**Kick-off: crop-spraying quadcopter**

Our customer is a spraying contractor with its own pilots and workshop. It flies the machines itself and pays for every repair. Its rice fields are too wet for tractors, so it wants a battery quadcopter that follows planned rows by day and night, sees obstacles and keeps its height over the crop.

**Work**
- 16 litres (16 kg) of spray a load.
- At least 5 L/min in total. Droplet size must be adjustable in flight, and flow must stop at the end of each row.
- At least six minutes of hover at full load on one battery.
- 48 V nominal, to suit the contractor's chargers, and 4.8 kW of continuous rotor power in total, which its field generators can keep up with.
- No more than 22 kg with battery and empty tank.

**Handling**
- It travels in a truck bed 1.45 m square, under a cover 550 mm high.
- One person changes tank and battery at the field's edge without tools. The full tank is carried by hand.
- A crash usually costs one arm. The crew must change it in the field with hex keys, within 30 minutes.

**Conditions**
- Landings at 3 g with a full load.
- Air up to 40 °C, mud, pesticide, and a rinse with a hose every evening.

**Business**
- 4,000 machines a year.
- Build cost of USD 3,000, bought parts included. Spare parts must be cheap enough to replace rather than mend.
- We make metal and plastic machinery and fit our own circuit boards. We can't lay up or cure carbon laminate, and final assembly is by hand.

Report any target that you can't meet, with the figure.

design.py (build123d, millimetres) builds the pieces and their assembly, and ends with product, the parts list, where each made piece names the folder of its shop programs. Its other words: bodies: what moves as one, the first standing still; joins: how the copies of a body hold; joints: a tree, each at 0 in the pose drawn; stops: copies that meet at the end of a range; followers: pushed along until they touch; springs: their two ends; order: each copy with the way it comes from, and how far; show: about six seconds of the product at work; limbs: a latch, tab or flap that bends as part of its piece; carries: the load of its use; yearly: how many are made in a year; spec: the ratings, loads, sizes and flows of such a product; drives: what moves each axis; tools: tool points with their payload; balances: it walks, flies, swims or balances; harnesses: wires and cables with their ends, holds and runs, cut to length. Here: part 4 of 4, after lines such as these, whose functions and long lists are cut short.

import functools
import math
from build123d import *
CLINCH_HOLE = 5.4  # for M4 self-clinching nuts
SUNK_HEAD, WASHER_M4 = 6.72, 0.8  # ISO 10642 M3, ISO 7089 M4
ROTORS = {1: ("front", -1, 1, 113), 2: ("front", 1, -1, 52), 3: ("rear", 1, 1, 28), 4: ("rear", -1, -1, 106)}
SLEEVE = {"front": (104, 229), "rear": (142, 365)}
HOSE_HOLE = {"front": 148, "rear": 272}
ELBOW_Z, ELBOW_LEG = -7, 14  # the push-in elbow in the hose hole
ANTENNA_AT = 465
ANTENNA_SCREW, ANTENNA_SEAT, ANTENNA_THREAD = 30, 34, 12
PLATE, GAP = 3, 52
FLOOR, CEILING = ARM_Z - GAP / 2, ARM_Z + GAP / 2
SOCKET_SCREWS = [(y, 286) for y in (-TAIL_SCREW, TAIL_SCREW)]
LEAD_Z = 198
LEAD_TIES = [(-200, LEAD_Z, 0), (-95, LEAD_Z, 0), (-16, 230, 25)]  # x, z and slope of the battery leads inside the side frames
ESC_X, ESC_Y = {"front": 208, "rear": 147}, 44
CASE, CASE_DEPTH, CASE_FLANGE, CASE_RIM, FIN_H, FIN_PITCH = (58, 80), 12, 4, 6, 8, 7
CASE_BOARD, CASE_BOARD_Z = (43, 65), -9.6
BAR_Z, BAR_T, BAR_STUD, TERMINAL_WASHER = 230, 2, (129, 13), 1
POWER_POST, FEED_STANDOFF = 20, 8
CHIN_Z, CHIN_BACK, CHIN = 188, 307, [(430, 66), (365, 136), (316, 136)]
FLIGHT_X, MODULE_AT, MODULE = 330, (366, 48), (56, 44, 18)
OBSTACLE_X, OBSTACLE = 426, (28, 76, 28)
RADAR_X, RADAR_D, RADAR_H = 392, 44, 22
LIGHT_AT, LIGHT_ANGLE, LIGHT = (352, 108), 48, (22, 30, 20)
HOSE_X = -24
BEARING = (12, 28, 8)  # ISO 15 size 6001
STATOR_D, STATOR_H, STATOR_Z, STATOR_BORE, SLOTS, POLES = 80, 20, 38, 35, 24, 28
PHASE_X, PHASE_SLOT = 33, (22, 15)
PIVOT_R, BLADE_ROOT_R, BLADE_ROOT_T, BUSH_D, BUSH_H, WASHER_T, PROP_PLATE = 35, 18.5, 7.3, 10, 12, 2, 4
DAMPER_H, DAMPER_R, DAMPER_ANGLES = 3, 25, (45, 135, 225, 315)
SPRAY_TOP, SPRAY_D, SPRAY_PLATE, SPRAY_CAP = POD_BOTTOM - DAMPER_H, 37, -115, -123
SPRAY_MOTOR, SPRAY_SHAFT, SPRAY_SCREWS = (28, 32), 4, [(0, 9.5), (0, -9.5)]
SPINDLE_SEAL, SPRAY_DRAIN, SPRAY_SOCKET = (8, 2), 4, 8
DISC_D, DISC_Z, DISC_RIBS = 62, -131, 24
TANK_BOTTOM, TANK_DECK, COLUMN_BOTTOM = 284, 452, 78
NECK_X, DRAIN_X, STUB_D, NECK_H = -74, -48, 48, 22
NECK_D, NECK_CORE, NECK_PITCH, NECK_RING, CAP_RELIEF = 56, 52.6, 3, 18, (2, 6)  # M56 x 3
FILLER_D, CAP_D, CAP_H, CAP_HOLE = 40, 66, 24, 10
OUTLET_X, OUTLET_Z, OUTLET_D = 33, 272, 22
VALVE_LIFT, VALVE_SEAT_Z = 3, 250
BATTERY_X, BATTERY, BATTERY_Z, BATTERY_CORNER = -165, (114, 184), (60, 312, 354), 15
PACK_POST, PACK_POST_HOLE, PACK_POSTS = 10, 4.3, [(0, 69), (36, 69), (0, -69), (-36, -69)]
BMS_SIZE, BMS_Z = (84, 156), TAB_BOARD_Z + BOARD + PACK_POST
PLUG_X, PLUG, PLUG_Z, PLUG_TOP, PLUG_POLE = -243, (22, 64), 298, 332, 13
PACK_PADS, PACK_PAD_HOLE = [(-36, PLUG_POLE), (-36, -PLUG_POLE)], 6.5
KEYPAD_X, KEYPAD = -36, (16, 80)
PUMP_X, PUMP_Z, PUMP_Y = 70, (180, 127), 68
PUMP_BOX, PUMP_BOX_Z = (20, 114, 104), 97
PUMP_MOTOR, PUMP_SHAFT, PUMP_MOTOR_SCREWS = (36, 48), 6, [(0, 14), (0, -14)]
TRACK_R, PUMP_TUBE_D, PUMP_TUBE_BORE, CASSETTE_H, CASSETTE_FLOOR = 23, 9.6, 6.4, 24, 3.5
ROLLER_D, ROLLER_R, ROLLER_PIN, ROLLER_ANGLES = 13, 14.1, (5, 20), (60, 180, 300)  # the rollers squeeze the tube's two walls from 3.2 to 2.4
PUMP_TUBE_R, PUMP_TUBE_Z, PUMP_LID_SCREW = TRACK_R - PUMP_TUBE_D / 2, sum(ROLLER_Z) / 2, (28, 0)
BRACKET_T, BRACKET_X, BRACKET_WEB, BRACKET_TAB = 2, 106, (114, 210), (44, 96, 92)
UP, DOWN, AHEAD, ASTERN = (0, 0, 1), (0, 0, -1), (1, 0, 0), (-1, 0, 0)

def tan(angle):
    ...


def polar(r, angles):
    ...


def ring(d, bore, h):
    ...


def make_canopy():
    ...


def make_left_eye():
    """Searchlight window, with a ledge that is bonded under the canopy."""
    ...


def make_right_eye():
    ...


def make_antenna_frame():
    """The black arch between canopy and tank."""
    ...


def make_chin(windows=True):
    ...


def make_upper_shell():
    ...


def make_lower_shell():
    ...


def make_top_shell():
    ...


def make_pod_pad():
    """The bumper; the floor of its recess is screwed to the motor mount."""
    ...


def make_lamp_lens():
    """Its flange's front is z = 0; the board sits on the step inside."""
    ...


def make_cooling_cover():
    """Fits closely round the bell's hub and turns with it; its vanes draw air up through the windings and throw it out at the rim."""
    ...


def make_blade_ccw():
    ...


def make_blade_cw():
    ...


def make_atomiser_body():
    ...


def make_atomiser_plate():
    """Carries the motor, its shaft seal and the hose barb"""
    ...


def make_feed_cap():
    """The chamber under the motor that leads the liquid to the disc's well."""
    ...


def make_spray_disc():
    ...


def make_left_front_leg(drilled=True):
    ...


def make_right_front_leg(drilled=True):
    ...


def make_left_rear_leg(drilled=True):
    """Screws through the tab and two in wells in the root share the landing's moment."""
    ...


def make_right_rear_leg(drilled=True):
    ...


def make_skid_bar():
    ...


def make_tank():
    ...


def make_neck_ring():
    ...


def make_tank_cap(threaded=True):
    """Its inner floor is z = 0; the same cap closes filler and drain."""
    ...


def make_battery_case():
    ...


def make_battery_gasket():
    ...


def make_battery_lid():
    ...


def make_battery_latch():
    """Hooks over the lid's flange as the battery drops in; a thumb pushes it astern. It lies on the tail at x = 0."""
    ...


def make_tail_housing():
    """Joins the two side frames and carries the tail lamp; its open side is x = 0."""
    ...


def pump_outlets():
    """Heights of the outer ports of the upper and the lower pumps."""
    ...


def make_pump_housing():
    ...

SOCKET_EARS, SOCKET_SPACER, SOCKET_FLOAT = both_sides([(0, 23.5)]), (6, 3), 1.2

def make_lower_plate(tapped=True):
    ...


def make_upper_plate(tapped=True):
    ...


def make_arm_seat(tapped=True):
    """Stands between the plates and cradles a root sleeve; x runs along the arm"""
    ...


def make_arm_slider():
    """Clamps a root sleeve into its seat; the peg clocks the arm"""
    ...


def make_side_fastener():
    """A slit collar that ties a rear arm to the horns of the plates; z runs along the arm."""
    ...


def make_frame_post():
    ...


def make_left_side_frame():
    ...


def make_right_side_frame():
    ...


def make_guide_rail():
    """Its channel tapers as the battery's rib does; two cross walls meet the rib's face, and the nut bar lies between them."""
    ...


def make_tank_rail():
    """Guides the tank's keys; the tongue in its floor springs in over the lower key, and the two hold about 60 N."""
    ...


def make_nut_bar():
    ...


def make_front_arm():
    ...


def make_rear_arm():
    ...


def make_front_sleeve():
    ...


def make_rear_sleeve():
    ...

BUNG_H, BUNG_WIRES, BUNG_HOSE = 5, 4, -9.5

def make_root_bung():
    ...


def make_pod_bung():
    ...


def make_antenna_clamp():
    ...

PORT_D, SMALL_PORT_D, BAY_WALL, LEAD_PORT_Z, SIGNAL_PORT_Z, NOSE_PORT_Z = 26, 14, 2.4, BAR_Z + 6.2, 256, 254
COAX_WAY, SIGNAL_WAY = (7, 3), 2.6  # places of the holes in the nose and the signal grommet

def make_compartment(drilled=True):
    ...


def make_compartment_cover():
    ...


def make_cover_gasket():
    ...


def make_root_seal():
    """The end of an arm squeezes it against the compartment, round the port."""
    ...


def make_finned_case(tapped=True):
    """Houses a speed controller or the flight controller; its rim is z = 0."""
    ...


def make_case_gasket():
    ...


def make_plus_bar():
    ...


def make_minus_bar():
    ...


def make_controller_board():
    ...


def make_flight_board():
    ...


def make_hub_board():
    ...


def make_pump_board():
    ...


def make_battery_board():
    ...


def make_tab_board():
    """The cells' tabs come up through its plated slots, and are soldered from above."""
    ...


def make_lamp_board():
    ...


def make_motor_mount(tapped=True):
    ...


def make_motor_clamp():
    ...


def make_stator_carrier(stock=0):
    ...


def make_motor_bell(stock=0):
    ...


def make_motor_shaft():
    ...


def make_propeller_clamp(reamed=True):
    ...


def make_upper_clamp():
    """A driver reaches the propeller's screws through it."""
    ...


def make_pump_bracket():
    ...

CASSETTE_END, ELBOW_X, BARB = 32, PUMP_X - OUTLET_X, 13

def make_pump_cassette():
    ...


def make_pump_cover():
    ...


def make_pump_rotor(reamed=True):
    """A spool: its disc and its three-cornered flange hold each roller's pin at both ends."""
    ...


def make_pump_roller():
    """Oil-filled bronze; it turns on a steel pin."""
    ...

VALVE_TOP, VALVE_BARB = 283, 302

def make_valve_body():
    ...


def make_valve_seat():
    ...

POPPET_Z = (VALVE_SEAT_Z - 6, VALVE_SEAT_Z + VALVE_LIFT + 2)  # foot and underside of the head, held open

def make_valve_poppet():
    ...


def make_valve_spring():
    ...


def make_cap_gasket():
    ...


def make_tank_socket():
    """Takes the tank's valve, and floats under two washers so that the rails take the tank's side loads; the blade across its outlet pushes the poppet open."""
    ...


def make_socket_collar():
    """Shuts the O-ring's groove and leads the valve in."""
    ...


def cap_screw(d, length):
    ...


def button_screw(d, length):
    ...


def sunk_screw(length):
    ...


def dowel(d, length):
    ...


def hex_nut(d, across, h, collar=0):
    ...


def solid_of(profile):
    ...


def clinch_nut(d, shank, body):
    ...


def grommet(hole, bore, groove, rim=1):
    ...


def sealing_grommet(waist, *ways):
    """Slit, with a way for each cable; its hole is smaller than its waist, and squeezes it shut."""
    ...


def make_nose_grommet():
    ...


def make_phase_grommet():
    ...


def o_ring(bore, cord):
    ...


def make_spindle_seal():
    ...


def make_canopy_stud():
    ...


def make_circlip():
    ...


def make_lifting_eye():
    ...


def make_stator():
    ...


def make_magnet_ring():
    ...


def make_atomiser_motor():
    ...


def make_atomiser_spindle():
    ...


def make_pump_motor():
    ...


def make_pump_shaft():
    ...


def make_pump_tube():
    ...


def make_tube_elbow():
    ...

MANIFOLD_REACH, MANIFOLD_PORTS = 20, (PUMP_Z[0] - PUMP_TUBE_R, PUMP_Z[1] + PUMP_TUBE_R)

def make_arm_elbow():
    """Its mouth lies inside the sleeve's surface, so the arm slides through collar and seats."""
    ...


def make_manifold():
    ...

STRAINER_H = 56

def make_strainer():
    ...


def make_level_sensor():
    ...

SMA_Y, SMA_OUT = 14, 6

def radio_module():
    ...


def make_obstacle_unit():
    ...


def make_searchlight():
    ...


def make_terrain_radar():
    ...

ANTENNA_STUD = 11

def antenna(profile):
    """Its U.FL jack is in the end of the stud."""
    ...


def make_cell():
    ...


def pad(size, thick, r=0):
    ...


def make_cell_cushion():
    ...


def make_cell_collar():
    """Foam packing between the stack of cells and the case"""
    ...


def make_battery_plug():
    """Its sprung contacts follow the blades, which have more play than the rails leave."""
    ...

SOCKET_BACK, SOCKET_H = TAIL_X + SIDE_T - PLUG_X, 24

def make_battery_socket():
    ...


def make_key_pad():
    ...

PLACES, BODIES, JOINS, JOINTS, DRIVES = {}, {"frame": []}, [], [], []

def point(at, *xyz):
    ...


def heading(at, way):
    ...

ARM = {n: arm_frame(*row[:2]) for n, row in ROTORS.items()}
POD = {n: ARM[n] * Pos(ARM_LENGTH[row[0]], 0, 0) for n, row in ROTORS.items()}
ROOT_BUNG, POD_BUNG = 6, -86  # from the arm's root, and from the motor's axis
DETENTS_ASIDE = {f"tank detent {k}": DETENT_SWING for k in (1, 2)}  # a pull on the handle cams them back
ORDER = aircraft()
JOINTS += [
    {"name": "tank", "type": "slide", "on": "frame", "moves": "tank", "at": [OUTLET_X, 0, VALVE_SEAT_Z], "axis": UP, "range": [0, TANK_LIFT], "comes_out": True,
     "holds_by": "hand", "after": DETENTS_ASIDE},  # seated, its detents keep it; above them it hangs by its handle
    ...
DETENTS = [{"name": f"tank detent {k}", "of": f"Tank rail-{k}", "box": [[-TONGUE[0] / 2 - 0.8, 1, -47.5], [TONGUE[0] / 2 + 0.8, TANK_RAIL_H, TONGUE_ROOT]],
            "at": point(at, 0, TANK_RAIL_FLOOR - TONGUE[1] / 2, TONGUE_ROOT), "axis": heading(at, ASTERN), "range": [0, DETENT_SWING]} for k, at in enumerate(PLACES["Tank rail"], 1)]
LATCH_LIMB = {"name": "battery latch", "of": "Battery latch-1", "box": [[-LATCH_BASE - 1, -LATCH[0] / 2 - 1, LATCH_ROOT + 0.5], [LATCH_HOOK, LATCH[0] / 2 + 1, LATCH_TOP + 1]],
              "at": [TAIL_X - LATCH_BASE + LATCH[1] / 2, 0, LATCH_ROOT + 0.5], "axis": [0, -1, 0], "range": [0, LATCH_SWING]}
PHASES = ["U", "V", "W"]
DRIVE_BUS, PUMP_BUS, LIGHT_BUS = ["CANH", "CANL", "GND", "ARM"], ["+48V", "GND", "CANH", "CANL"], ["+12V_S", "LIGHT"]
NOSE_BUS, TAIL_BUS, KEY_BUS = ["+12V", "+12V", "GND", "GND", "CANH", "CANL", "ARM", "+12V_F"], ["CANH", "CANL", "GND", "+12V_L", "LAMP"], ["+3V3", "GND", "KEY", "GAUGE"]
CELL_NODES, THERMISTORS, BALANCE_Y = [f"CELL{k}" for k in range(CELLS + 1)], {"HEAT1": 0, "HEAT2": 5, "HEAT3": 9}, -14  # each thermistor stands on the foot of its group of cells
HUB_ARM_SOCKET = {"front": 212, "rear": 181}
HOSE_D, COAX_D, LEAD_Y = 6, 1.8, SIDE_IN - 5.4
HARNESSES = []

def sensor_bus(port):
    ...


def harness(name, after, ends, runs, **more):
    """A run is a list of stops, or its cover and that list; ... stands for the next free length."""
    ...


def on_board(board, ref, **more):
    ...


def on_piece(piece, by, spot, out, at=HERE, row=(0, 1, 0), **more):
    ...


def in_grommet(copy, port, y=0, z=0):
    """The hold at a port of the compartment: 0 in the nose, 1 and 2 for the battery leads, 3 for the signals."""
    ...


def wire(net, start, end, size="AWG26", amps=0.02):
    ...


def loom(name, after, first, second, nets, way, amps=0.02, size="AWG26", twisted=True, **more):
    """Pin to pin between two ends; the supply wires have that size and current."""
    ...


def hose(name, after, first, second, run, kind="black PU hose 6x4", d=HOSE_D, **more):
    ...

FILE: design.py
def arm_loom(n):
    kind, side = ROTORS[n][:2]
    pod, root, late = POD[n], SLEEVE[kind][0], {"after": f"@arm {n}", "fitted_in_place": True}
    inside = lambda back, across, up: point(ARM[n], root - back, side * across, up)
    ends = {"stator": on_piece(f"Wound stator-{n}", "lead", (PHASE_X, 0, STATOR_Z - 3), DOWN, pod, pitch=5),
            "disc": on_piece(f"Atomiser motor-{n}", "M8 4", (0, 0, SPRAY_PLATE + SPRAY_MOTOR[1] + SPRAY_SOCKET), UP, pod, fitted_in_place=True),
            "bridge": on_board(f"Controller board-{n}", "J3", by="bullet", amps=80, mm2=4, out=UP, **late), "hub": on_board("Hub board-1", f"J{n}", keyed="numbered sleeve", **late)}
    holds = {"root": {"by": f"Root bung-{n}", "at": point(ARM[n], root + ROOT_BUNG + BUNG_H / 2, 0, BUNG_WIRES), "along": heading(pod, AHEAD)},
             "pod": {"by": f"Pod bung-{n}", "at": point(pod, POD_BUNG + BUNG_H / 2, 0, BUNG_WIRES), "along": heading(pod, AHEAD)}}
    socket = HUB_ARM_SOCKET[kind]
    runs = [["bridge", ..., inside(10, 0, 2), "root"], ("tape", ["root", ..., "pod"]),
            ("sleeve", ["pod", ..., point(pod, -30, 0, 2), point(pod, 14, 0, 2), point(pod, PHASE_X - 1, 0, 20), "stator"]),
            ["hub", ..., (socket, side * 24, 262), inside(36, 0, 15), inside(8, 0, 8), "root"],
            ("twisted", ["pod", ..., *(point(pod, *spot) for spot in ((-34, 6, 0), (10, 22, -8), (26, 4, -12), (8, -6, -16), (0, 0, -32))), "disc"])]
    wires = [wire(net, f"bridge.{k}", f"stator.{k}", "AWG12 silicone", 35) for k, net in enumerate(PHASES, 1)]
    wires += [wire(net, f"hub.{k}", f"disc.{k}", "AWG26 PTFE", 0.73 if k < 3 else 0.02) for k, net in enumerate((f"+48V_{n}", "GND", f"SPEED{n}", f"TACHO{n}"), 1)]
    for k, (end, y) in enumerate((("left", 1), ("right", -1))):
        ends[end] = on_board(f"Lamp board-{2 * n + k}", "J1", fitted_in_place=True, keyed="either fits")
        runs.append(["pod", ..., point(pod, -34, y * 7, 6), point(pod, 0, y * 14, 6), point(pod, 22, y * 26, 0), point(pod, 4, y * 36, 0), end])
        wires += [wire("+12V_L", "hub.5", f"{end}.1", "AWG26 PTFE", 0.05), wire("LAMP", "hub.6", f"{end}.2", "AWG26 PTFE", 0.05)]
    cables = []
    for radio, way in (("RTK", 1), ("Link", -1)) if kind == "rear" else ():
        jack = (MODULE_AT[0] - MODULE[0] / 2 - SMA_OUT, way * MODULE_AT[1] + side * SMA_Y, FLOOR + MODULE[2] / 2)
        ends[f"{radio} mast"] = on_piece(f"{radio} antenna-{n - 2}", "U.FL", (ANTENNA_AT, 0, way * (ANTENNA_SEAT - ANTENNA_STUD)), (0, 0, -way), ARM[n], AHEAD, exit=heading(ARM[n], (0, way, 0)))
        flank = [point(ARM[n], ANTENNA_AT + x, way * y, way * z) for x, y, z in ((-50, 2, -4), (-15, 3, -6), (-2, 12.9, -5.8), (0, 19.7, 0.4), (0, 19.2, 11.5), (0, 11, 19))]
        ends[radio] = on_piece(f"{radio} module-1", "SMA", jack, ASTERN, keyed="numbered sleeve", **late)
        runs += [["root", ..., *flank, f"{radio} mast"],
                 [radio, ..., (296, 0.8 * jack[1], 236), (278, side * 8, 254 + way * 3), f"{radio} port", ..., (232, side * 14, 266 + way), (180, side * 40, 268 + way),
                  inside(30, way * 5, 17), inside(8, way * 5, 7), "root"]]
        holds[f"{radio} port"] = {**in_grommet("Nose grommet-1", 0, side * COAX_WAY[0], way * COAX_WAY[1]), "after": late["after"]}
        cables.append({"kind": "PTFE coax RG178", "d": COAX_D, "from": radio, "to": f"{radio} mast"})
    harness(f"Arm loom {n}", f"@motor {n}", ends, runs, holds=holds, wires=wires, cables=cables)


def liquid(n):
    kind, side = ROTORS[n][:2]
    rear, out, pod, middle = kind == "rear", (0, side, 0), POD[n], PUMP_Y + BRACKET_T + PUMP_TUBE_Z
    elbow = lambda z: next(f"Tube elbow-{k}" for k in (2 * n - 1, 2 * n) if abs(PLACES["Tube elbow"][k - 1].position.Z - z) < 1)
    z = MANIFOLD_PORTS[rear]
    hose(f"Suction hose {n}", "@pump unit", on_piece("Manifold-1", "fitting", (OUTLET_X, side * MANIFOLD_REACH, z), out, row=UP),
         on_piece(elbow(z), "fitting", (OUTLET_X, side * (middle - BARB), z), (0, -side, 0), row=UP), [])
    z = pump_outlets()[rear]
    outside = [(28, 141, 121), (15, 155, 170)] if rear else [(58, 131, z), (130, 120, z - 4), (215, 120, z - 9), (243, 121, z)]
    hose(f"Feed hose {n}", f"@arm {n}", on_piece(elbow(z), "fitting", (OUTLET_X, side * (middle + BARB), z), out, row=UP),
         on_piece(f"Arm elbow-{n}", "fitting", (HOSE_HOLE[kind], 0, ELBOW_Z - ELBOW_LEG), DOWN, ARM[n]), [(OUTLET_X, side * (PUMP_BOX[2] + 2), z), *((x, side * y, h) for x, y, h in outside)])
    hose(f"Arm hose {n}", f"@motor {n}", on_piece(f"Arm elbow-{n}", "fitting", (HOSE_HOLE[kind] + ELBOW_LEG, 0, ELBOW_Z), AHEAD, ARM[n]),  # the elbow goes in on its hose
         on_piece(f"Atomiser plate-{n}", "fitting", (HOSE_X, 0, SPRAY_PLATE + 8), UP, pod, after=f"Spray disc-{n}"),
         [point(ARM[n], HOSE_HOLE[kind] + 110, 0, -15), point(pod, POD_BUNG - 90, 0, -15), "pod", ..., point(pod, -34, 0, -13), point(pod, HOSE_X, 0, -34)],
         holds={"pod": {"by": f"Pod bung-{n}", "at": point(pod, POD_BUNG + BUNG_H / 2, 0, BUNG_HOSE), "along": heading(pod, AHEAD)}})
    back, z = PUMP_Y - PUMP_MOTOR[1], PUMP_Z[rear]
    loom(f"Pump lead {n}", f"Pump motor-{n}", on_board("Pump board-1", f"J{n}", keyed="by its length"), on_piece(f"Pump motor-{n}", "lead", (PUMP_X - 8, side * back, z), (0, -side, 0), row=UP),
         ["+32V", f"PUMP{n}"], [(PUMP_X, side * 8, z)], 0.95, "AWG24")


def battery_lead(pole, net, side):
    """From the socket along a side frame to a bus bar; the tail's signal wires go with the plus lead."""
    foot_z, stud = PLUG_Z - SOCKET_H, (BAR_STUD[0], side * BAR_STUD[1], BAR_Z + BAR_T)
    mirrored = lambda *spots: [(x, side * y, z) for x, y, z in spots]
    ends = {"socket": on_piece("Battery socket-1", "solder", (PLUG_X, side * PLUG_POLE, foot_z), DOWN), "bar": on_piece(f"{pole} bar-1", "ring M5", stud, ASTERN, row=UP, mm2=25, amps=130)}  # tubular lug 25 x M5
    holds = {f"tie {k}": {"tie": f"{'Left' if side > 0 else 'Right'} side frame-1", "at": (x, side * LEAD_Y, z), "along": (1, 0, tan(slope))}
             for k, (x, z, slope) in enumerate(LEAD_TIES, 1)}
    runs = [["socket", ..., *mirrored((PLUG_X, 22, 238), (-241, 56, 206), (-226, 92, LEAD_Z)), "tie 1", ..., "tie 2", ..., (-56, side * LEAD_Y, LEAD_Z + 3), "tie 3", ...,
             *mirrored((16, 88, 237), (44, 46, 236), (68, 19, 235)), "port", ..., "bar"]]
    holds["port"] = in_grommet(f"Lead grommet-{1 + (side < 0)}", 1 + (side < 0))
    wires = [wire(net, "socket.1", "bar.1", "AWG4 silicone", 110)]
    if side > 0:
        ends |= {"hub": on_board("Hub board-1", "J11"), "data": on_piece("Battery socket-1", "solder", (PLUG_X, 0, foot_z), DOWN, pitch=2.5), "lamp": on_board("Lamp board-1", "J1")}
        behind = [(-226, 96, LEAD_Z - 7), (-248, 50, LEAD_Z - 5)]
        runs += [["tie 1", ..., *behind, (-246, 4, 220), "data"], ["tie 1", ..., *behind, (-250, 0, 198), (-272, -8, 204), (-266, 0, 226), "lamp"],
                 ("twisted", ["tie 3", ..., (14, 90, 246), (60, 24, 256), "signal port", ..., (134, 8, 263), "hub"])]
        holds["signal port"] = in_grommet("Signal grommet-1", 3, SIGNAL_WAY)
        wires += [wire("CANH", "hub.1", "data.1"), wire("CANL", "hub.2", "data.2"), wire("+12V_L", "hub.4", "lamp.1", amps=0.05), wire("LAMP", "hub.5", "lamp.2", amps=0.05)]
    harness(f"{pole} lead", "Battery socket-1", ends, runs, holds=holds, wires=wires)


def nose_wiring():
    flight, after = lambda ref: on_board("Flight board-1", ref, keyed="by its length"), "Searchlight-2"  # plugged while the case is held over its window
    loom("Nose loom", after, on_board("Hub board-1", "J10"), flight("J1"), NOSE_BUS, [(243, 0, 262), "port", ..., (285, 0, 250), (312, 0, 256)], 1.6, "AWG24", twisted=False,
         holds={"port": in_grommet("Nose grommet-1", 0)})
    for k, (radio, side) in enumerate((("RTK", 1), ("Link", -1))):
        gland = (MODULE_AT[0] - MODULE[0] / 2 + 2.5, side * MODULE_AT[1], FLOOR + MODULE[2])
        loom(f"{radio} lead", after, flight(f"J{2 + k}"), on_piece(f"{radio} module-1", "lead", gland, UP), sensor_bus(2 + k), [(338, side * 34, 258)], 0.35)
        light = PLACES["Searchlight"][k]
        loom(f"Searchlight lead {k + 1}", after, flight(f"J{6 + k}"), on_piece(f"Searchlight-{k + 1}", "lead", (-LIGHT[0] / 2, 0, LIGHT[2] / 2), ASTERN, light), LIGHT_BUS,
             [(321, side * 30, 264), (322, side * 66, 264), point(light, -36, 0, -1), point(light, -26, 0, 9)], 0.25)
    loom("Obstacle lead", after, flight("J4"), on_piece("Obstacle unit-1", "lead", (OBSTACLE_X - OBSTACLE[0] / 2, 6, 240), ASTERN), sensor_bus(4), [(352, 7, 250)], 1.6, "AWG24")
    loom("Radar lead", after, flight("J5"), on_piece("Terrain radar-1", "JST GH 4", (RADAR_X, 0, CHIN_Z), UP), sensor_bus(5), [(346, -9, 240), (368, -10, 262), (386, -6, 250), (390, 0, 220)], 0.42)


def battery_wiring():
    front, z, x = PLUG_X + PLUG[0] / 2, PLUG_TOP - 6, BATTERY_X + PACK_PADS[0][0]
    for pole, net, ref, y in (("plus", "+PACK", "J2", PLUG_POLE), ("minus", "PACK", "J3", -PLUG_POLE)):
        ends = {"pad": on_board("Battery board-1", ref, out=UP), "plug": on_piece("Battery plug-1", "solder", (front, y, z), AHEAD)}
        harness(f"Pack {pole}", "Battery plug-1", ends, [["pad", ..., (x - 8, y, z - 9), "plug"]], wires=[wire(net, "pad.1", "plug.1", "AWG4 silicone", 110)])
    loom("Pack data", "Battery plug-1", on_board("Battery board-1", "J4"), on_piece("Battery plug-1", "solder", (front, 0, z), AHEAD, pitch=2.5), ["CANH", "CANL"], [(x - 7, 0, z - 6)])
    loom("Key lead", "Battery plug-1", on_board("Battery board-1", "J5"), on_piece("Key pad-1", "JST GH 4", (BATTERY_X + KEYPAD_X, 0, BATTERY_Z[2] - 5.6), DOWN), KEY_BUS,
         [(-186, 14, 312), (-190, 44, 321), (-197, 20, 332)])
    senses = [f"GND>{CELL_NODES[0]}", *CELL_NODES[1:-1], f"+48V>{CELL_NODES[-1]}", *THERMISTORS]
    loom("Balance lead", "Battery board-1", on_board("Tab board-1", "J2", keyed="either fits"), on_board("Battery board-1", "J6", keyed="either fits"), senses,
         [(BATTERY_X + 36, BALANCE_Y, BMS_Z + 26)], twisted=False)


def wiring():
    for n, (kind, side, *_) in ROTORS.items():
        arm_loom(n)
        liquid(n)
        loom(f"Controller lead {n}", "Hub board-1", on_board(f"Controller board-{n}", "J4"), on_board("Hub board-1", f"J{n + 4}", keyed="either fits"), DRIVE_BUS,
             [(ESC_X[kind], side * y, z) for y, z in ((43, 230), (44, 250), (37, 259))])
    loom("Pump loom", "@pump unit", on_board("Hub board-1", "J9", fitted_in_place=True), on_board("Pump board-1", "J5"), ["+48V_P>+48V", *PUMP_BUS[1:]],
         [(134, -8, 264), (112, -3, 258), "port", ..., (78, 0, 242), (76, 0, 220), (78, 0, 203)], 2.8, "AWG22", holds={"port": in_grommet("Signal grommet-1", 3, -SIGNAL_WAY)})
    battery_lead("Plus", "+48V", 1)
    battery_lead("Minus", "GND", -1)
    nose_wiring()
    battery_wiring()
    crest = ((DRAIN_X + OUTLET_X) / 2, 0, VALVE_BARB + 44)
    hose("Tank hose", "@outlet valve", on_piece("Valve body-1", "fitting", (OUTLET_X, 0, VALVE_BARB), UP), on_piece("Strainer-1", "fitting", (0, 0, STRAINER_H), UP, PLACES["Strainer"][0]),
         [crest, (DRAIN_X + 6, 0, VALVE_BARB), (DRAIN_X + 12, 0, VALVE_BARB - 90)], "silicone hose 12x8", 12)


wiring()


def placed(piece, shape):
    return [place * shape for place in PLACES[piece]]


if __name__ == "__main__":
    assembly = Compound(children=[
        *placed("Lower plate", make_lower_plate()),  # Lower plate
        *placed("Upper plate", make_upper_plate()),  # Upper plate
        *placed("Left side frame", make_left_side_frame()),  # Left side frame
        *placed("Right side frame", make_right_side_frame()),  # Right side frame
        *placed("Pump bracket", make_pump_bracket()),  # Pump bracket
        *placed("Front arm", make_front_arm()),  # Front arm
        *placed("Rear arm", make_rear_arm()),  # Rear arm
        *placed("Front sleeve", make_front_sleeve()),  # Front sleeve
        *placed("Rear sleeve", make_rear_sleeve()),  # Rear sleeve
        *placed("Side fastener", make_side_fastener()),  # Side fastener
        *placed("Frame post", make_frame_post()),  # Frame post
        *placed("Skid bar", make_skid_bar()),  # Skid bar
        *placed("Propeller clamp", make_propeller_clamp()),  # Propeller clamp
        *placed("Upper clamp", make_upper_clamp()),  # Upper clamp
        *placed("Arm seat", make_arm_seat()),  # Arm seat
        *placed("Arm slider", make_arm_slider()),  # Arm slider
        *placed("Motor mount", make_motor_mount()),  # Motor mount
        *placed("Motor clamp", make_motor_clamp()),  # Motor clamp
        *placed("Stator carrier", make_stator_carrier()),  # Stator carrier
        *placed("Motor bell", make_motor_bell()),  # Motor bell
        *placed("Finned case", make_finned_case()),  # Finned case
        *placed("Nut bar", make_nut_bar()),  # Nut bar
        *placed("Motor shaft", make_motor_shaft()),  # Motor shaft
        *placed("Valve spring", make_valve_spring()),  # Valve spring
        *placed("Plus bar", make_plus_bar()),  # Plus bar
        *placed("Minus bar", make_minus_bar()),  # Minus bar
        *placed("Canopy", make_canopy()),  # Canopy
        *placed("Chin", make_chin()),  # Chin
        *placed("Upper shell", make_upper_shell()),  # Upper shell
        *placed("Lower shell", make_lower_shell()),  # Lower shell
        *placed("Top shell", make_top_shell()),  # Top shell
        *placed("Cooling cover", make_cooling_cover()),  # Cooling cover
        *placed("Left front leg", make_left_front_leg()),  # Left front leg
        *placed("Right front leg", make_right_front_leg()),  # Right front leg
        *placed("Left rear leg", make_left_rear_leg()),  # Left rear leg
        *placed("Right rear leg", make_right_rear_leg()),  # Right rear leg
        *placed("Antenna frame", make_antenna_frame()),  # Antenna frame
        *placed("Antenna clamp", make_antenna_clamp()),  # Antenna clamp
        *placed("Compartment", make_compartment()),  # Compartment
        *placed("Compartment cover", make_compartment_cover()),  # Compartment cover
        *placed("Tail housing", make_tail_housing()),  # Tail housing
        *placed("Pump housing", make_pump_housing()),  # Pump housing
        *placed("Pump cassette", make_pump_cassette()),  # Pump cassette
        *placed("Pump cover", make_pump_cover()),  # Pump cover
        *placed("Blade CCW", make_blade_ccw()),  # Blade CCW
        *placed("Blade CW", make_blade_cw()),  # Blade CW
        *placed("Guide rail", make_guide_rail()),  # Guide rail
        *placed("Tank rail", make_tank_rail()),  # Tank rail
        *placed("Battery latch", make_battery_latch()),  # Battery latch
        *placed("Pod pad", make_pod_pad()),  # Pod pad
        *placed("Atomiser body", make_atomiser_body()),  # Atomiser body
        *placed("Atomiser plate", make_atomiser_plate()),  # Atomiser plate
        *placed("Feed cap", make_feed_cap()),  # Feed cap
        *placed("Tank socket", make_tank_socket()),  # Tank socket
        *placed("Socket collar", make_socket_collar()),  # Socket collar
        *placed("Spray disc", make_spray_disc()),  # Spray disc
        *placed("Valve poppet", make_valve_poppet()),  # Valve poppet
        *placed("Pump rotor", make_pump_rotor()),  # Pump rotor
        *placed("Pump roller", make_pump_roller()),  # Pump roller
        *placed("Left eye", make_left_eye()),  # Left eye
        *placed("Right eye", make_right_eye()),  # Right eye
        *placed("Lamp lens", make_lamp_lens()),  # Lamp lens
        *placed("Tank", make_tank()),  # Tank
        *placed("Neck ring", make_neck_ring()),  # Neck ring
        *placed("Valve body", make_valve_body()),  # Valve body
        *placed("Valve seat", make_valve_seat()),  # Valve seat
        *placed("Tank cap", make_tank_cap()),  # Tank cap
        *placed("Battery case", make_battery_case()),  # Battery case
        *placed("Battery lid", make_battery_lid()),  # Battery lid
        *placed("Case gasket", make_case_gasket()),  # Case gasket
        *placed("Root bung", make_root_bung()),  # Root bung
        *placed("Pod bung", make_pod_bung()),  # Pod bung
        *placed("Cap gasket", make_cap_gasket()),  # Cap gasket
        *placed("Cover gasket", make_cover_gasket()),  # Cover gasket
        *placed("Battery gasket", make_battery_gasket()),  # Battery gasket
        *placed("Root seal", make_root_seal()),  # Root seal
        *placed("Cell cushion", make_cell_cushion()),  # Cell cushion
        *placed("Cell collar", make_cell_collar()),  # Cell collar
        *placed("Controller board", make_controller_board()),  # Controller board
        *placed("Flight board", make_flight_board()),  # Flight board
        *placed("Hub board", make_hub_board()),  # Hub board
        *placed("Pump board", make_pump_board()),  # Pump board
        *placed("Battery board", make_battery_board()),  # Battery board
        *placed("Tab board", make_tab_board()),  # Tab board
        *placed("Lamp board", make_lamp_board()),  # Lamp board
        *placed("Screw M2x6", cap_screw(2, 6)),  # Screw M2x6
        *placed("Screw M2.5x8", cap_screw(2.5, 8)),  # Screw M2.5x8
        *placed("Screw M3x6", cap_screw(3, 6)),  # Screw M3x6
        *placed("Screw M3x8", cap_screw(3, 8)),  # Screw M3x8
        *placed("Screw M3x12", cap_screw(3, 12)),  # Screw M3x12
        *placed("Screw M3x14", cap_screw(3, 14)),  # Screw M3x14
        *placed("Screw M4x12", cap_screw(4, 12)),  # Screw M4x12
        *placed("Screw M4x16", cap_screw(4, 16)),  # Screw M4x16
        *placed("Screw M4x25", cap_screw(4, 25)),  # Screw M4x25
        *placed("Terminal screw", cap_screw(5, 8)),  # Terminal screw
        *placed("Terminal washer", ring(10, 5.3, TERMINAL_WASHER)),  # Terminal washer
        *placed("Washer M4", ring(9, 4.3, WASHER_M4)),  # Washer M4
        *placed("Wave washer", ring(20, 10.5, 0.5)),  # Wave washer
        *placed("Socket washer", ring(12, 3.2, 1)),  # Socket washer
        *placed("Socket spacer", ring(SOCKET_SPACER[0], 3.2, SOCKET_SPACER[1])),  # Socket spacer
        *placed("Roller pin", dowel(*ROLLER_PIN)),  # Roller pin
        *placed("Button screw M3x5", button_screw(3, 5)),  # Button screw M3x5
        *placed("Button screw M3x8", button_screw(3, 8)),  # Button screw M3x8
        *placed("Countersunk screw M3x10", sunk_screw(10)),  # Countersunk screw M3x10
        *placed("Button screw M4x10", button_screw(4, 10)),  # Button screw M4x10
        *placed("Button screw M4x16", button_screw(4, 16)),  # Button screw M4x16
        *placed("Tank pad", solid_of([(0, 0), (10, 0), (8.4, -7), (0, -7)])),  # Tank pad
        *placed("Pivot bolt", button_screw(6, 30)),  # Pivot bolt
        *placed("Plastics screw M3x8", cap_screw(3, 8)),  # Plastics screw M3x8
        *placed("Plastics screw M3x10", cap_screw(3, 10)),  # Plastics screw M3x10
        *placed("Plastics screw M3x12", cap_screw(3, 12)),  # Plastics screw M3x12
        *placed("Plastics screw M4x14", cap_screw(4, 14)),  # Plastics screw M4x14
        *placed("Lock nut M3", hex_nut(3, 5.5, 2.4, 1.6)),  # Lock nut M3
        *placed("Lock nut M6", hex_nut(6, 10, 5.2, 1.8)),  # Lock nut M6
        *placed("Antenna nut", hex_nut(12, 18, 6)),  # Antenna nut
        *placed("Clinch nut M4", clinch_nut(4, CLINCH_HOLE, 7.9)),  # Clinch nut M4
        *placed("Clinch nut M5", clinch_nut(5, 6.4, 8.7)),  # Clinch nut M5
        *placed("Clinch standoff", ring(4.2, 3, 6)),  # Clinch standoff
        *placed("Bearing outer ring", ring(BEARING[1], 17.6, BEARING[2])),  # Bearing outer ring
        *placed("Bearing inner ring", ring(17.1, BEARING[0], BEARING[2])),  # Bearing inner ring
        *placed("Spindle seal", make_spindle_seal()),  # Spindle seal
        *placed("Poppet ring", o_ring(9, 2)),  # Poppet ring
        *placed("Socket ring", o_ring(21.5, 3)),  # Socket ring
        *placed("Circlip", make_circlip()),  # Circlip
        *placed("Power post", hex_nut(4, 7, POWER_POST)),  # Power post
        *placed("Pack post", hex_nut(4, 7, PACK_POST)),  # Pack post
        *placed("Board standoff", hex_nut(3, 5.5, 18)),  # Board standoff
        *placed("Feed standoff", hex_nut(3, 5.5, FEED_STANDOFF)),  # Feed standoff
        *placed("Lifting eye", make_lifting_eye()),  # Lifting eye
        *placed("Blade bush", ring(BUSH_D, 6.1, BUSH_H)),  # Blade bush
        *placed("Friction washer", ring(20, BUSH_D + 0.2, WASHER_T)),  # Friction washer
        *placed("Atomiser damper", ring(8, 3.1, DAMPER_H)),  # Atomiser damper
        *placed("Nose grommet", make_nose_grommet()),  # Nose grommet
        *placed("Signal grommet", sealing_grommet(SMALL_PORT_D + 1.3, (polar(SIGNAL_WAY, (0, 180)), 2.4))),  # Signal grommet
        *placed("Phase grommet", make_phase_grommet()),  # Phase grommet
        *placed("Lead grommet", grommet(SMALL_PORT_D, 8, BAY_WALL)),  # Lead grommet
        *placed("Canopy stud", make_canopy_stud()),  # Canopy stud
        *placed("Peg grommet", grommet(7, 4, PLATE)),  # Peg grommet
        *placed("Thermal pad", pad((38, 15), CASE_DEPTH + CASE_BOARD_Z)),  # Thermal pad
        *placed("Wound stator", make_stator()),  # Wound stator
        *placed("Magnet ring", make_magnet_ring()),  # Magnet ring
        *placed("Atomiser motor", make_atomiser_motor()),  # Atomiser motor
        *placed("Atomiser spindle", make_atomiser_spindle()),  # Atomiser spindle
        *placed("Pump motor", make_pump_motor()),  # Pump motor
        *placed("Pump motor shaft", make_pump_shaft()),  # Pump motor shaft
        *placed("Pump tube", make_pump_tube()),  # Pump tube
        *placed("Tube elbow", make_tube_elbow()),  # Tube elbow
        *placed("Arm elbow", make_arm_elbow()),  # Arm elbow
        *placed("Manifold", make_manifold()),  # Manifold
        *placed("Strainer", make_strainer()),  # Strainer
        *placed("Level sensor", make_level_sensor()),  # Level sensor
        *placed("Cell", make_cell()),  # Cell
        *placed("Battery plug", make_battery_plug()),  # Battery plug
        *placed("Battery socket", make_battery_socket()),  # Battery socket
        *placed("Key pad", make_key_pad()),  # Key pad
        *placed("RTK module", radio_module()),  # RTK module
        *placed("Link module", radio_module()),  # Link module
        *placed("Obstacle unit", make_obstacle_unit()),  # Obstacle unit
        *placed("Searchlight", make_searchlight()),  # Searchlight
        *placed("Terrain radar", make_terrain_radar()),  # Terrain radar
        *placed("RTK antenna", antenna([(16.4, 0), (16.4, 28), (13.5, 32), (13.2, 72), (11, 74)])),  # RTK antenna
        *placed("Link antenna", antenna([(13, 0), (13, 6), (10, 9), (8.5, 84), (7, 86)])),  # Link antenna
    ])

RED, BLACK, SLATE, GREY, WHITE, NATURAL = (f"#{colour} plastic" for colour in ("e0242f", "26272b", "5c606a", "a9adb3", "f4f5f2", "ebe8d8"))
PAINTED, STAINLESS, RUBBER = "black paint", "stainless steel", "black rubber"
ROTOR_MOTOR = "frameless brushless outrunner motor 8020, 100 KV, 48 V 1200 W"
DISC_MOTOR = "sealed brushless motor 28 mm with driver, speed output and M8 socket, 48 V 50 W, 16000 rpm, 0.03 N m"
ROTOR_BEARING = "deep groove ball bearing 6001-2RS C3"
GEAR_MOTOR = "planetary gear motor 36 mm, 32 V 30 W, 600 rpm, 0.35 N m"


def made(material, finish, *names):
    return {name: {"folder": name.lower().replace(" ", "_"), "material": material, "finish": finish} for name in names}


def sold(name, material, finish, grams, **more):
    return {"bought": name, "material": material, "finish": finish, "grams": grams, **more}


def thread(d, start, end, male=False, pitch=None):
    return {"male": male, "d": d, "pitch": pitch or {2: 0.4, 2.5: 0.45, 3: 0.5, 4: 0.7}[d], "from": start, "to": end}


def forming_screw(length, d=3, pitch=1.1):
    return sold(f"thread-forming socket screw for plastics {d} x {length}", "stainless steel 304", "blackened steel", round((0.5 + 0.05 * length) * d * d / 9, 1),
                threads=[thread(d, (0, 0, 0), (0, 0, -length), True, -pitch)])


STUD_THREAD = thread(ANTENNA_THREAD, (0, 0, 0), (0, 0, -ANTENNA_STUD), True, 1)
FLOWS = [  # from the tank's valve to the manifold, and from an atomiser's barb to its disc
    {"of": "water", "bar": 0.1, "in": [OUTLET_X, 0, VALVE_BARB - 2], "out": [OUTLET_X, MANIFOLD_REACH - 2, MANIFOLD_PORTS[0]], "open": {"outlet valve": 0}, "shut": {"outlet valve": -VALVE_LIFT}, "bore": 2},
    {"of": "water", "bar": 0.1, "in": point(POD[1], HOSE_X, 0, SPRAY_PLATE + 6), "out": point(POD[1], -5.3, 0, SPRAY_CAP + 1), "bore": 2},
]
BLADE_HINGES = [f"blade {n}{letter}" for n in ROTORS for letter in "ab"]


def running(**turns):
    return {f"{axis} {n}": 360 * count for axis, count in turns.items() for n in ROTORS}


product = {
    "name": "Crop-spraying quadcopter",
    "yearly": 4000,
    "pieces": {
        **made("aluminium 7075-T6", PAINTED, "Lower plate", "Upper plate"),
        **made("aluminium 5052-H32", PAINTED, "Left side frame", "Right side frame", "Pump bracket"),
        **made("aluminium 6061-T6", PAINTED, "Front arm", "Rear arm", "Front sleeve", "Rear sleeve", "Side fastener", "Frame post", "Skid bar", "Propeller clamp", "Upper clamp"),
        **made("aluminium A380", PAINTED, "Arm seat", "Arm slider", "Motor mount", "Motor clamp", "Stator carrier", "Motor bell", "Finned case"),
        **made("stainless steel 303", STAINLESS, "Nut bar", "Motor shaft"),
        **made("stainless steel 304", STAINLESS, "Valve spring"),
        **made("copper", "copper", "Plus bar", "Minus bar"),
        **made("ASA", RED, "Canopy", "Chin", "Upper shell", "Lower shell", "Top shell", "Cooling cover"),
        **made("PA6-GF30", BLACK, "Left front leg", "Right front leg", "Left rear leg", "Right rear leg", "Antenna frame", "Antenna clamp", "Compartment",
               "Compartment cover", "Tail housing", "Pump housing", "Pump cassette", "Pump cover"),
        **made("PPS-GF40", SLATE, "Blade CCW", "Blade CW"),
        **made("PA6", BLACK, "Guide rail"),
        **made("TPU", BLACK, "Pod pad"),
        **made("PP-GF30", BLACK, "Atomiser body", "Atomiser plate", "Feed cap", "Tank socket", "Socket collar"),
        **made("acetal (POM)", BLACK, "Spray disc", "Valve poppet", "Tank rail"),
        **made("acetal (POM)", WHITE, "Battery latch"),
        **made("zinc", "nickel", "Pump rotor"),
        **made("sintered bronze", "bronze", "Pump roller"),
        **made("PC", WHITE, "Left eye", "Right eye", "Lamp lens"),
        **made("HDPE", NATURAL, "Tank", "Neck ring", "Valve body", "Valve seat"),
        **made("PP", WHITE, "Tank cap"),
        **made("PC-ABS V0", BLACK, "Battery case"),
        **made("PC-ABS V0", GREY, "Battery lid"),
        **made("rubber EPDM", RUBBER, "Case gasket", "Root bung", "Pod bung"),
        **made("rubber FKM", RUBBER, "Cap gasket"),
        **made("foam", RUBBER, "Cover gasket", "Battery gasket", "Root seal", "Cell cushion", "Cell collar"),
        **made("FR4", "green", "Controller board", "Flight board", "Hub board", "Pump board", "Battery board", "Tab board", "Lamp board"),
        "Screw M2x6": {"bought": "ISO4762 M2x6"},
        "Screw M2.5x8": {"bought": "ISO4762 M2.5x8"},
        "Screw M3x6": {"bought": "ISO4762 M3x6"},
        "Screw M3x8": {"bought": "ISO4762 M3x8"},
        "Screw M3x12": {"bought": "ISO4762 M3x12"},
        "Screw M3x14": {"bought": "ISO4762 M3x14"},
        "Screw M4x12": {"bought": "ISO4762 M4x12"},
        "Screw M4x16": {"bought": "ISO4762 M4x16"},
        "Screw M4x25": {"bought": "ISO4762 M4x25"},
        "Terminal screw": {"bought": "ISO4762 M5x8"},
        "Terminal washer": {"bought": "ISO7089 M5"},
        "Washer M4": {"bought": "ISO7089 M4"},
        "Wave washer": {"bought": "DIN137 M10"},
        "Socket washer": sold("large washer 3.2 x 12 x 1", "stainless steel 304", STAINLESS, 0.8),
        "Socket spacer": sold("aluminium round spacer M3 x 3, plain, outside 6", "aluminium", "aluminium", 0.2),
        "Roller pin": {"bought": "ISO2338 5x20"},
        "Button screw M3x5": {"bought": "ISO7380 M3x5"},
        "Button screw M3x8": {"bought": "ISO7380 M3x8 A4"},
        "Countersunk screw M3x10": {"bought": "ISO10642 M3x10"},
        "Button screw M4x10": {"bought": "ISO7380 M4x10"},
        "Button screw M4x16": {"bought": "ISO7380 M4x16"},
        "Tank pad": {"bought": "FOOT 20x7"},
        "Pivot bolt": {"bought": "ISO7380 M6x30"},
        "Plastics screw M3x8": forming_screw(8),

        "Plastics screw M3x10": forming_screw(10),
        "Plastics screw M3x12": forming_screw(12),
        "Plastics screw M4x14": forming_screw(14, 4, 1.5),
        "Lock nut M3": {"bought": "ISO10511 M3"},
        "Lock nut M6": {"bought": "ISO7040 M6"},
        "Antenna nut": {"bought": "ISO4035 M12x1"},
        "Clinch nut M4": {"bought": "CLINCH M4"},
        "Clinch nut M5": {"bought": "CLINCH M5"},
        "Clinch standoff": {"bought": "STANDOFF M3x6"},
        "Bearing outer ring": sold(ROTOR_BEARING, "steel", "steel", 15),
        "Bearing inner ring": sold(ROTOR_BEARING, "steel", "steel", 7),
        "Spindle seal": sold("rotary lip seal 4 x 8 x 2 FKM", "rubber FKM", RUBBER, 0.1),
        "Poppet ring": sold("O-ring 9 x 2 FKM", "rubber FKM", RUBBER, 0.2),
        "Socket ring": sold("O-ring 21.5 x 3 FKM", "rubber FKM", RUBBER, 1),
        "Circlip": sold("shaft circlip DIN 471 12 x 1, groove 11.5 x 1.1", "spring steel", "blackened steel", 0.6, flexible=True),
        "Power post": sold("solder-on power terminal post M4 x 20, 100 A", "brass", "brass", 5, threads=[thread(4, (0, 0, POWER_POST), (0, 0, 0))]),
        "Pack post": sold("solder-on power terminal post M4 x 10, 100 A", "brass", "brass", 2.5, threads=[thread(4, (0, 0, PACK_POST), (0, 0, 0))]),
        "Board standoff": sold("hexagon standoff M3 x 18", "brass", "brass", 3, threads=[thread(3, (0, 0, 18), (0, 0, 0))]),
        "Feed standoff": sold("hexagon standoff M3 x 8", "brass", "brass", 1.3, threads=[thread(3, (0, 0, FEED_STANDOFF), (0, 0, 0))]),
        "Lifting eye": sold("eye bolt M4 x 10", "stainless steel 304", STAINLESS, 8, threads=[thread(4, (0, 0, 0), (0, 0, -10), True)]),
        "Blade bush": sold("spacer bush 6 x 10 x 12", "stainless steel 304", STAINLESS, 4.7),
        "Friction washer": sold("PTFE washer 10 x 20 x 2", "PTFE", WHITE, 1),
        "Atomiser damper": sold("rubber damping washer 3 x 8 x 3", "rubber EPDM", RUBBER, 0.2),
        "Nose grommet": sold("slit five-hole sealing grommet for a 26 mm hole", "rubber EPDM", RUBBER, 3.5),
        "Signal grommet": sold("slit two-hole sealing grommet for a 14 mm hole", "rubber EPDM", RUBBER, 1.1),
        "Phase grommet": sold("flanged oval rubber grommet 22 x 15 x 3", "rubber EPDM", RUBBER, 0.4),
        "Lead grommet": sold("rubber grommet 14 x 8 x 2.4", "rubber EPDM", RUBBER, 0.8),
        "Canopy stud": sold("ball stud 5.2 with thread-forming shank 3 x 7", "stainless steel 304", STAINLESS, 1.8, threads=[thread(3, (0, 0, 0), (0, 0, -7), True, -1.1)]),
        "Peg grommet": sold("rubber grommet 7 x 4 x 3", "rubber EPDM", RUBBER, 0.4),
        "Thermal pad": sold("thermal gap pad 38 x 15 x 2.5, 6 W/m K", "silicone", GREY, 4),
        "Wound stator": sold(ROTOR_MOTOR, "laminated silicon steel, copper", "copper", 450),
        "Magnet ring": sold(ROTOR_MOTOR, "steel ring with neodymium magnets", "nickel", 205),
        "Atomiser motor": sold(DISC_MOTOR, "aluminium", PAINTED, 75, threads=[thread(3, (*spot, 0), (*spot, 6.5)) for spot in SPRAY_SCREWS]),
        "Atomiser spindle": sold(DISC_MOTOR, "stainless steel 316", STAINLESS, 3.2, threads=[thread(2, (0, 0, DISC_Z + 2 - SPRAY_PLATE), (0, 0, DISC_Z + 8 - SPRAY_PLATE))]),
        "Pump motor": sold(GEAR_MOTOR, "steel", "zinc steel", 192, threads=[thread(3, (*spot, -BRACKET_T), (*spot, -BRACKET_T - 6.5)) for spot in PUMP_MOTOR_SCREWS]),
        "Pump motor shaft": sold(GEAR_MOTOR, "steel", STAINLESS, 7.4),
        "Pump tube": sold("peristaltic pump tube 6.4 x 9.6 FKM", "rubber FKM", RUBBER, 9, tube=PUMP_TUBE_D),
        "Tube elbow": sold("barbed reducing elbow 6.4 to 4", "PP", WHITE, 0.6),
        "Arm elbow": sold("compact push-in union elbow for 6 mm hose, FKM seals", "PBT", BLACK, 3),
        "Manifold": sold("manifold, 12 mm push-in to four 4 mm barbs", "PP", WHITE, 9),
        "Strainer": sold("suction strainer, 50 mesh, 8 mm barb", "PP", WHITE, 10),
        "Level sensor": sold("wireless float level gauge with breather valve", "PP", GREY, 70),
        "Cell": sold("lithium polymer pouch cell 3.7 V 16 Ah 20 C, tabs 20 and 24 wide", "lithium polymer", "aluminium", 338),
        "Battery plug": sold("blade power connector 60 V 200 A with guide pins, receptacle", "PBT-GF30 V0", BLACK, 70),
        "Battery socket": sold("blade power connector 60 V 200 A with guide pins, header", "PBT-GF30 V0", BLACK, 70, threads=[thread(4, (SOCKET_BACK, *spot), (SOCKET_BACK + 10, *spot)) for spot in SOCKET_SCREWS]),
        "Key pad": sold("membrane key pad with charge lamps 3.3 V", "PET", BLACK, 4),
        "RTK module": sold("two-antenna RTK receiver module 12 V 2 W IP67", "aluminium", PAINTED, 70),
        "Link module": sold("2.4 and 5.8 GHz data link module 12 V 4 W IP67", "aluminium", PAINTED, 70),
        "Obstacle unit": sold("stereo obstacle camera 12 V 19 W IP67", "aluminium", PAINTED, 130),
        "Searchlight": sold("LED searchlight 12 V 3 W IP67", "aluminium", PAINTED, 25),
        "Terrain radar": sold("terrain radar 12 V 5 W IP67", "PC", BLACK, 55),
        "RTK antenna": sold("helical GNSS antenna with M12 stud", "ASA", BLACK, 35, threads=[STUD_THREAD]),
        "Link antenna": sold("2.4 and 5.8 GHz antenna with M12 stud", "ASA", BLACK, 22, threads=[STUD_THREAD]),
    },
    "bodies": BODIES,
    "joins": JOINS,
    "joints": JOINTS,
    "drives": DRIVES,
    "stops": [{"joint": "tank", "at": 0, "between": ["Tank-1", "Tank rail-1"]}, {"joint": "battery", "at": 0, "between": ["Battery case-1", "Guide rail-1"]}],
    "limbs": [*DETENTS, LATCH_LIMB],
    "followers": [{"joint": "outlet valve", "between": ["Valve poppet-1", "Tank socket-1"], "toward": -1}],
    "springs": [{"copy": "Valve spring-1", "from": ["tank", [OUTLET_X, 0, VALVE_TOP]], "to": ["poppet", [OUTLET_X, 0, POPPET_Z[1] + 2]]}],
    "tools": [{"on": "Tank-1", "at": [0, 0, TANK_BOTTOM + 40], "payload_kg": 16}],
    "carries": [{"on": ["Tank-1"], "newtons": 160}],
    "balances": True,
    "harnesses": HARNESSES,
    "order": ORDER,
    "show": [
        {"move": DETENTS_ASIDE, "seconds": 0.2},
        {"move": {"tank": 200, **{hinge: 90 if hinge.endswith("a") else -90 for hinge in BLADE_HINGES}}, "seconds": 1},
        {"move": {"tank": 0, **dict.fromkeys(BLADE_HINGES, 0)}, "seconds": 1},
        {"move": dict.fromkeys(DETENTS_ASIDE, 0), "seconds": 0.2},
        {"move": running(rotor=3, disc=4, pump=1), "seconds": 3, "steady": True},
    ],
    "spec": {"grams": 22000, "size": [None, None, 495], "volts": 48, "watts": 4800, "flows": FLOWS,  # with battery and empty tank
             "loads": [{"on": "Stator carrier-3", "newtons": 191, "way": UP}]},
}
product["pieces"]["Neck ring"]["threads"] = [thread(NECK_D, (0, 0, 0), (0, 0, NECK_RING), True, NECK_PITCH)]
product["pieces"]["Tank cap"]["threads"] = [thread(NECK_D, (0, 0, 3 - CAP_H), (0, 0, -CAP_RELIEF[1]), False, NECK_PITCH)]
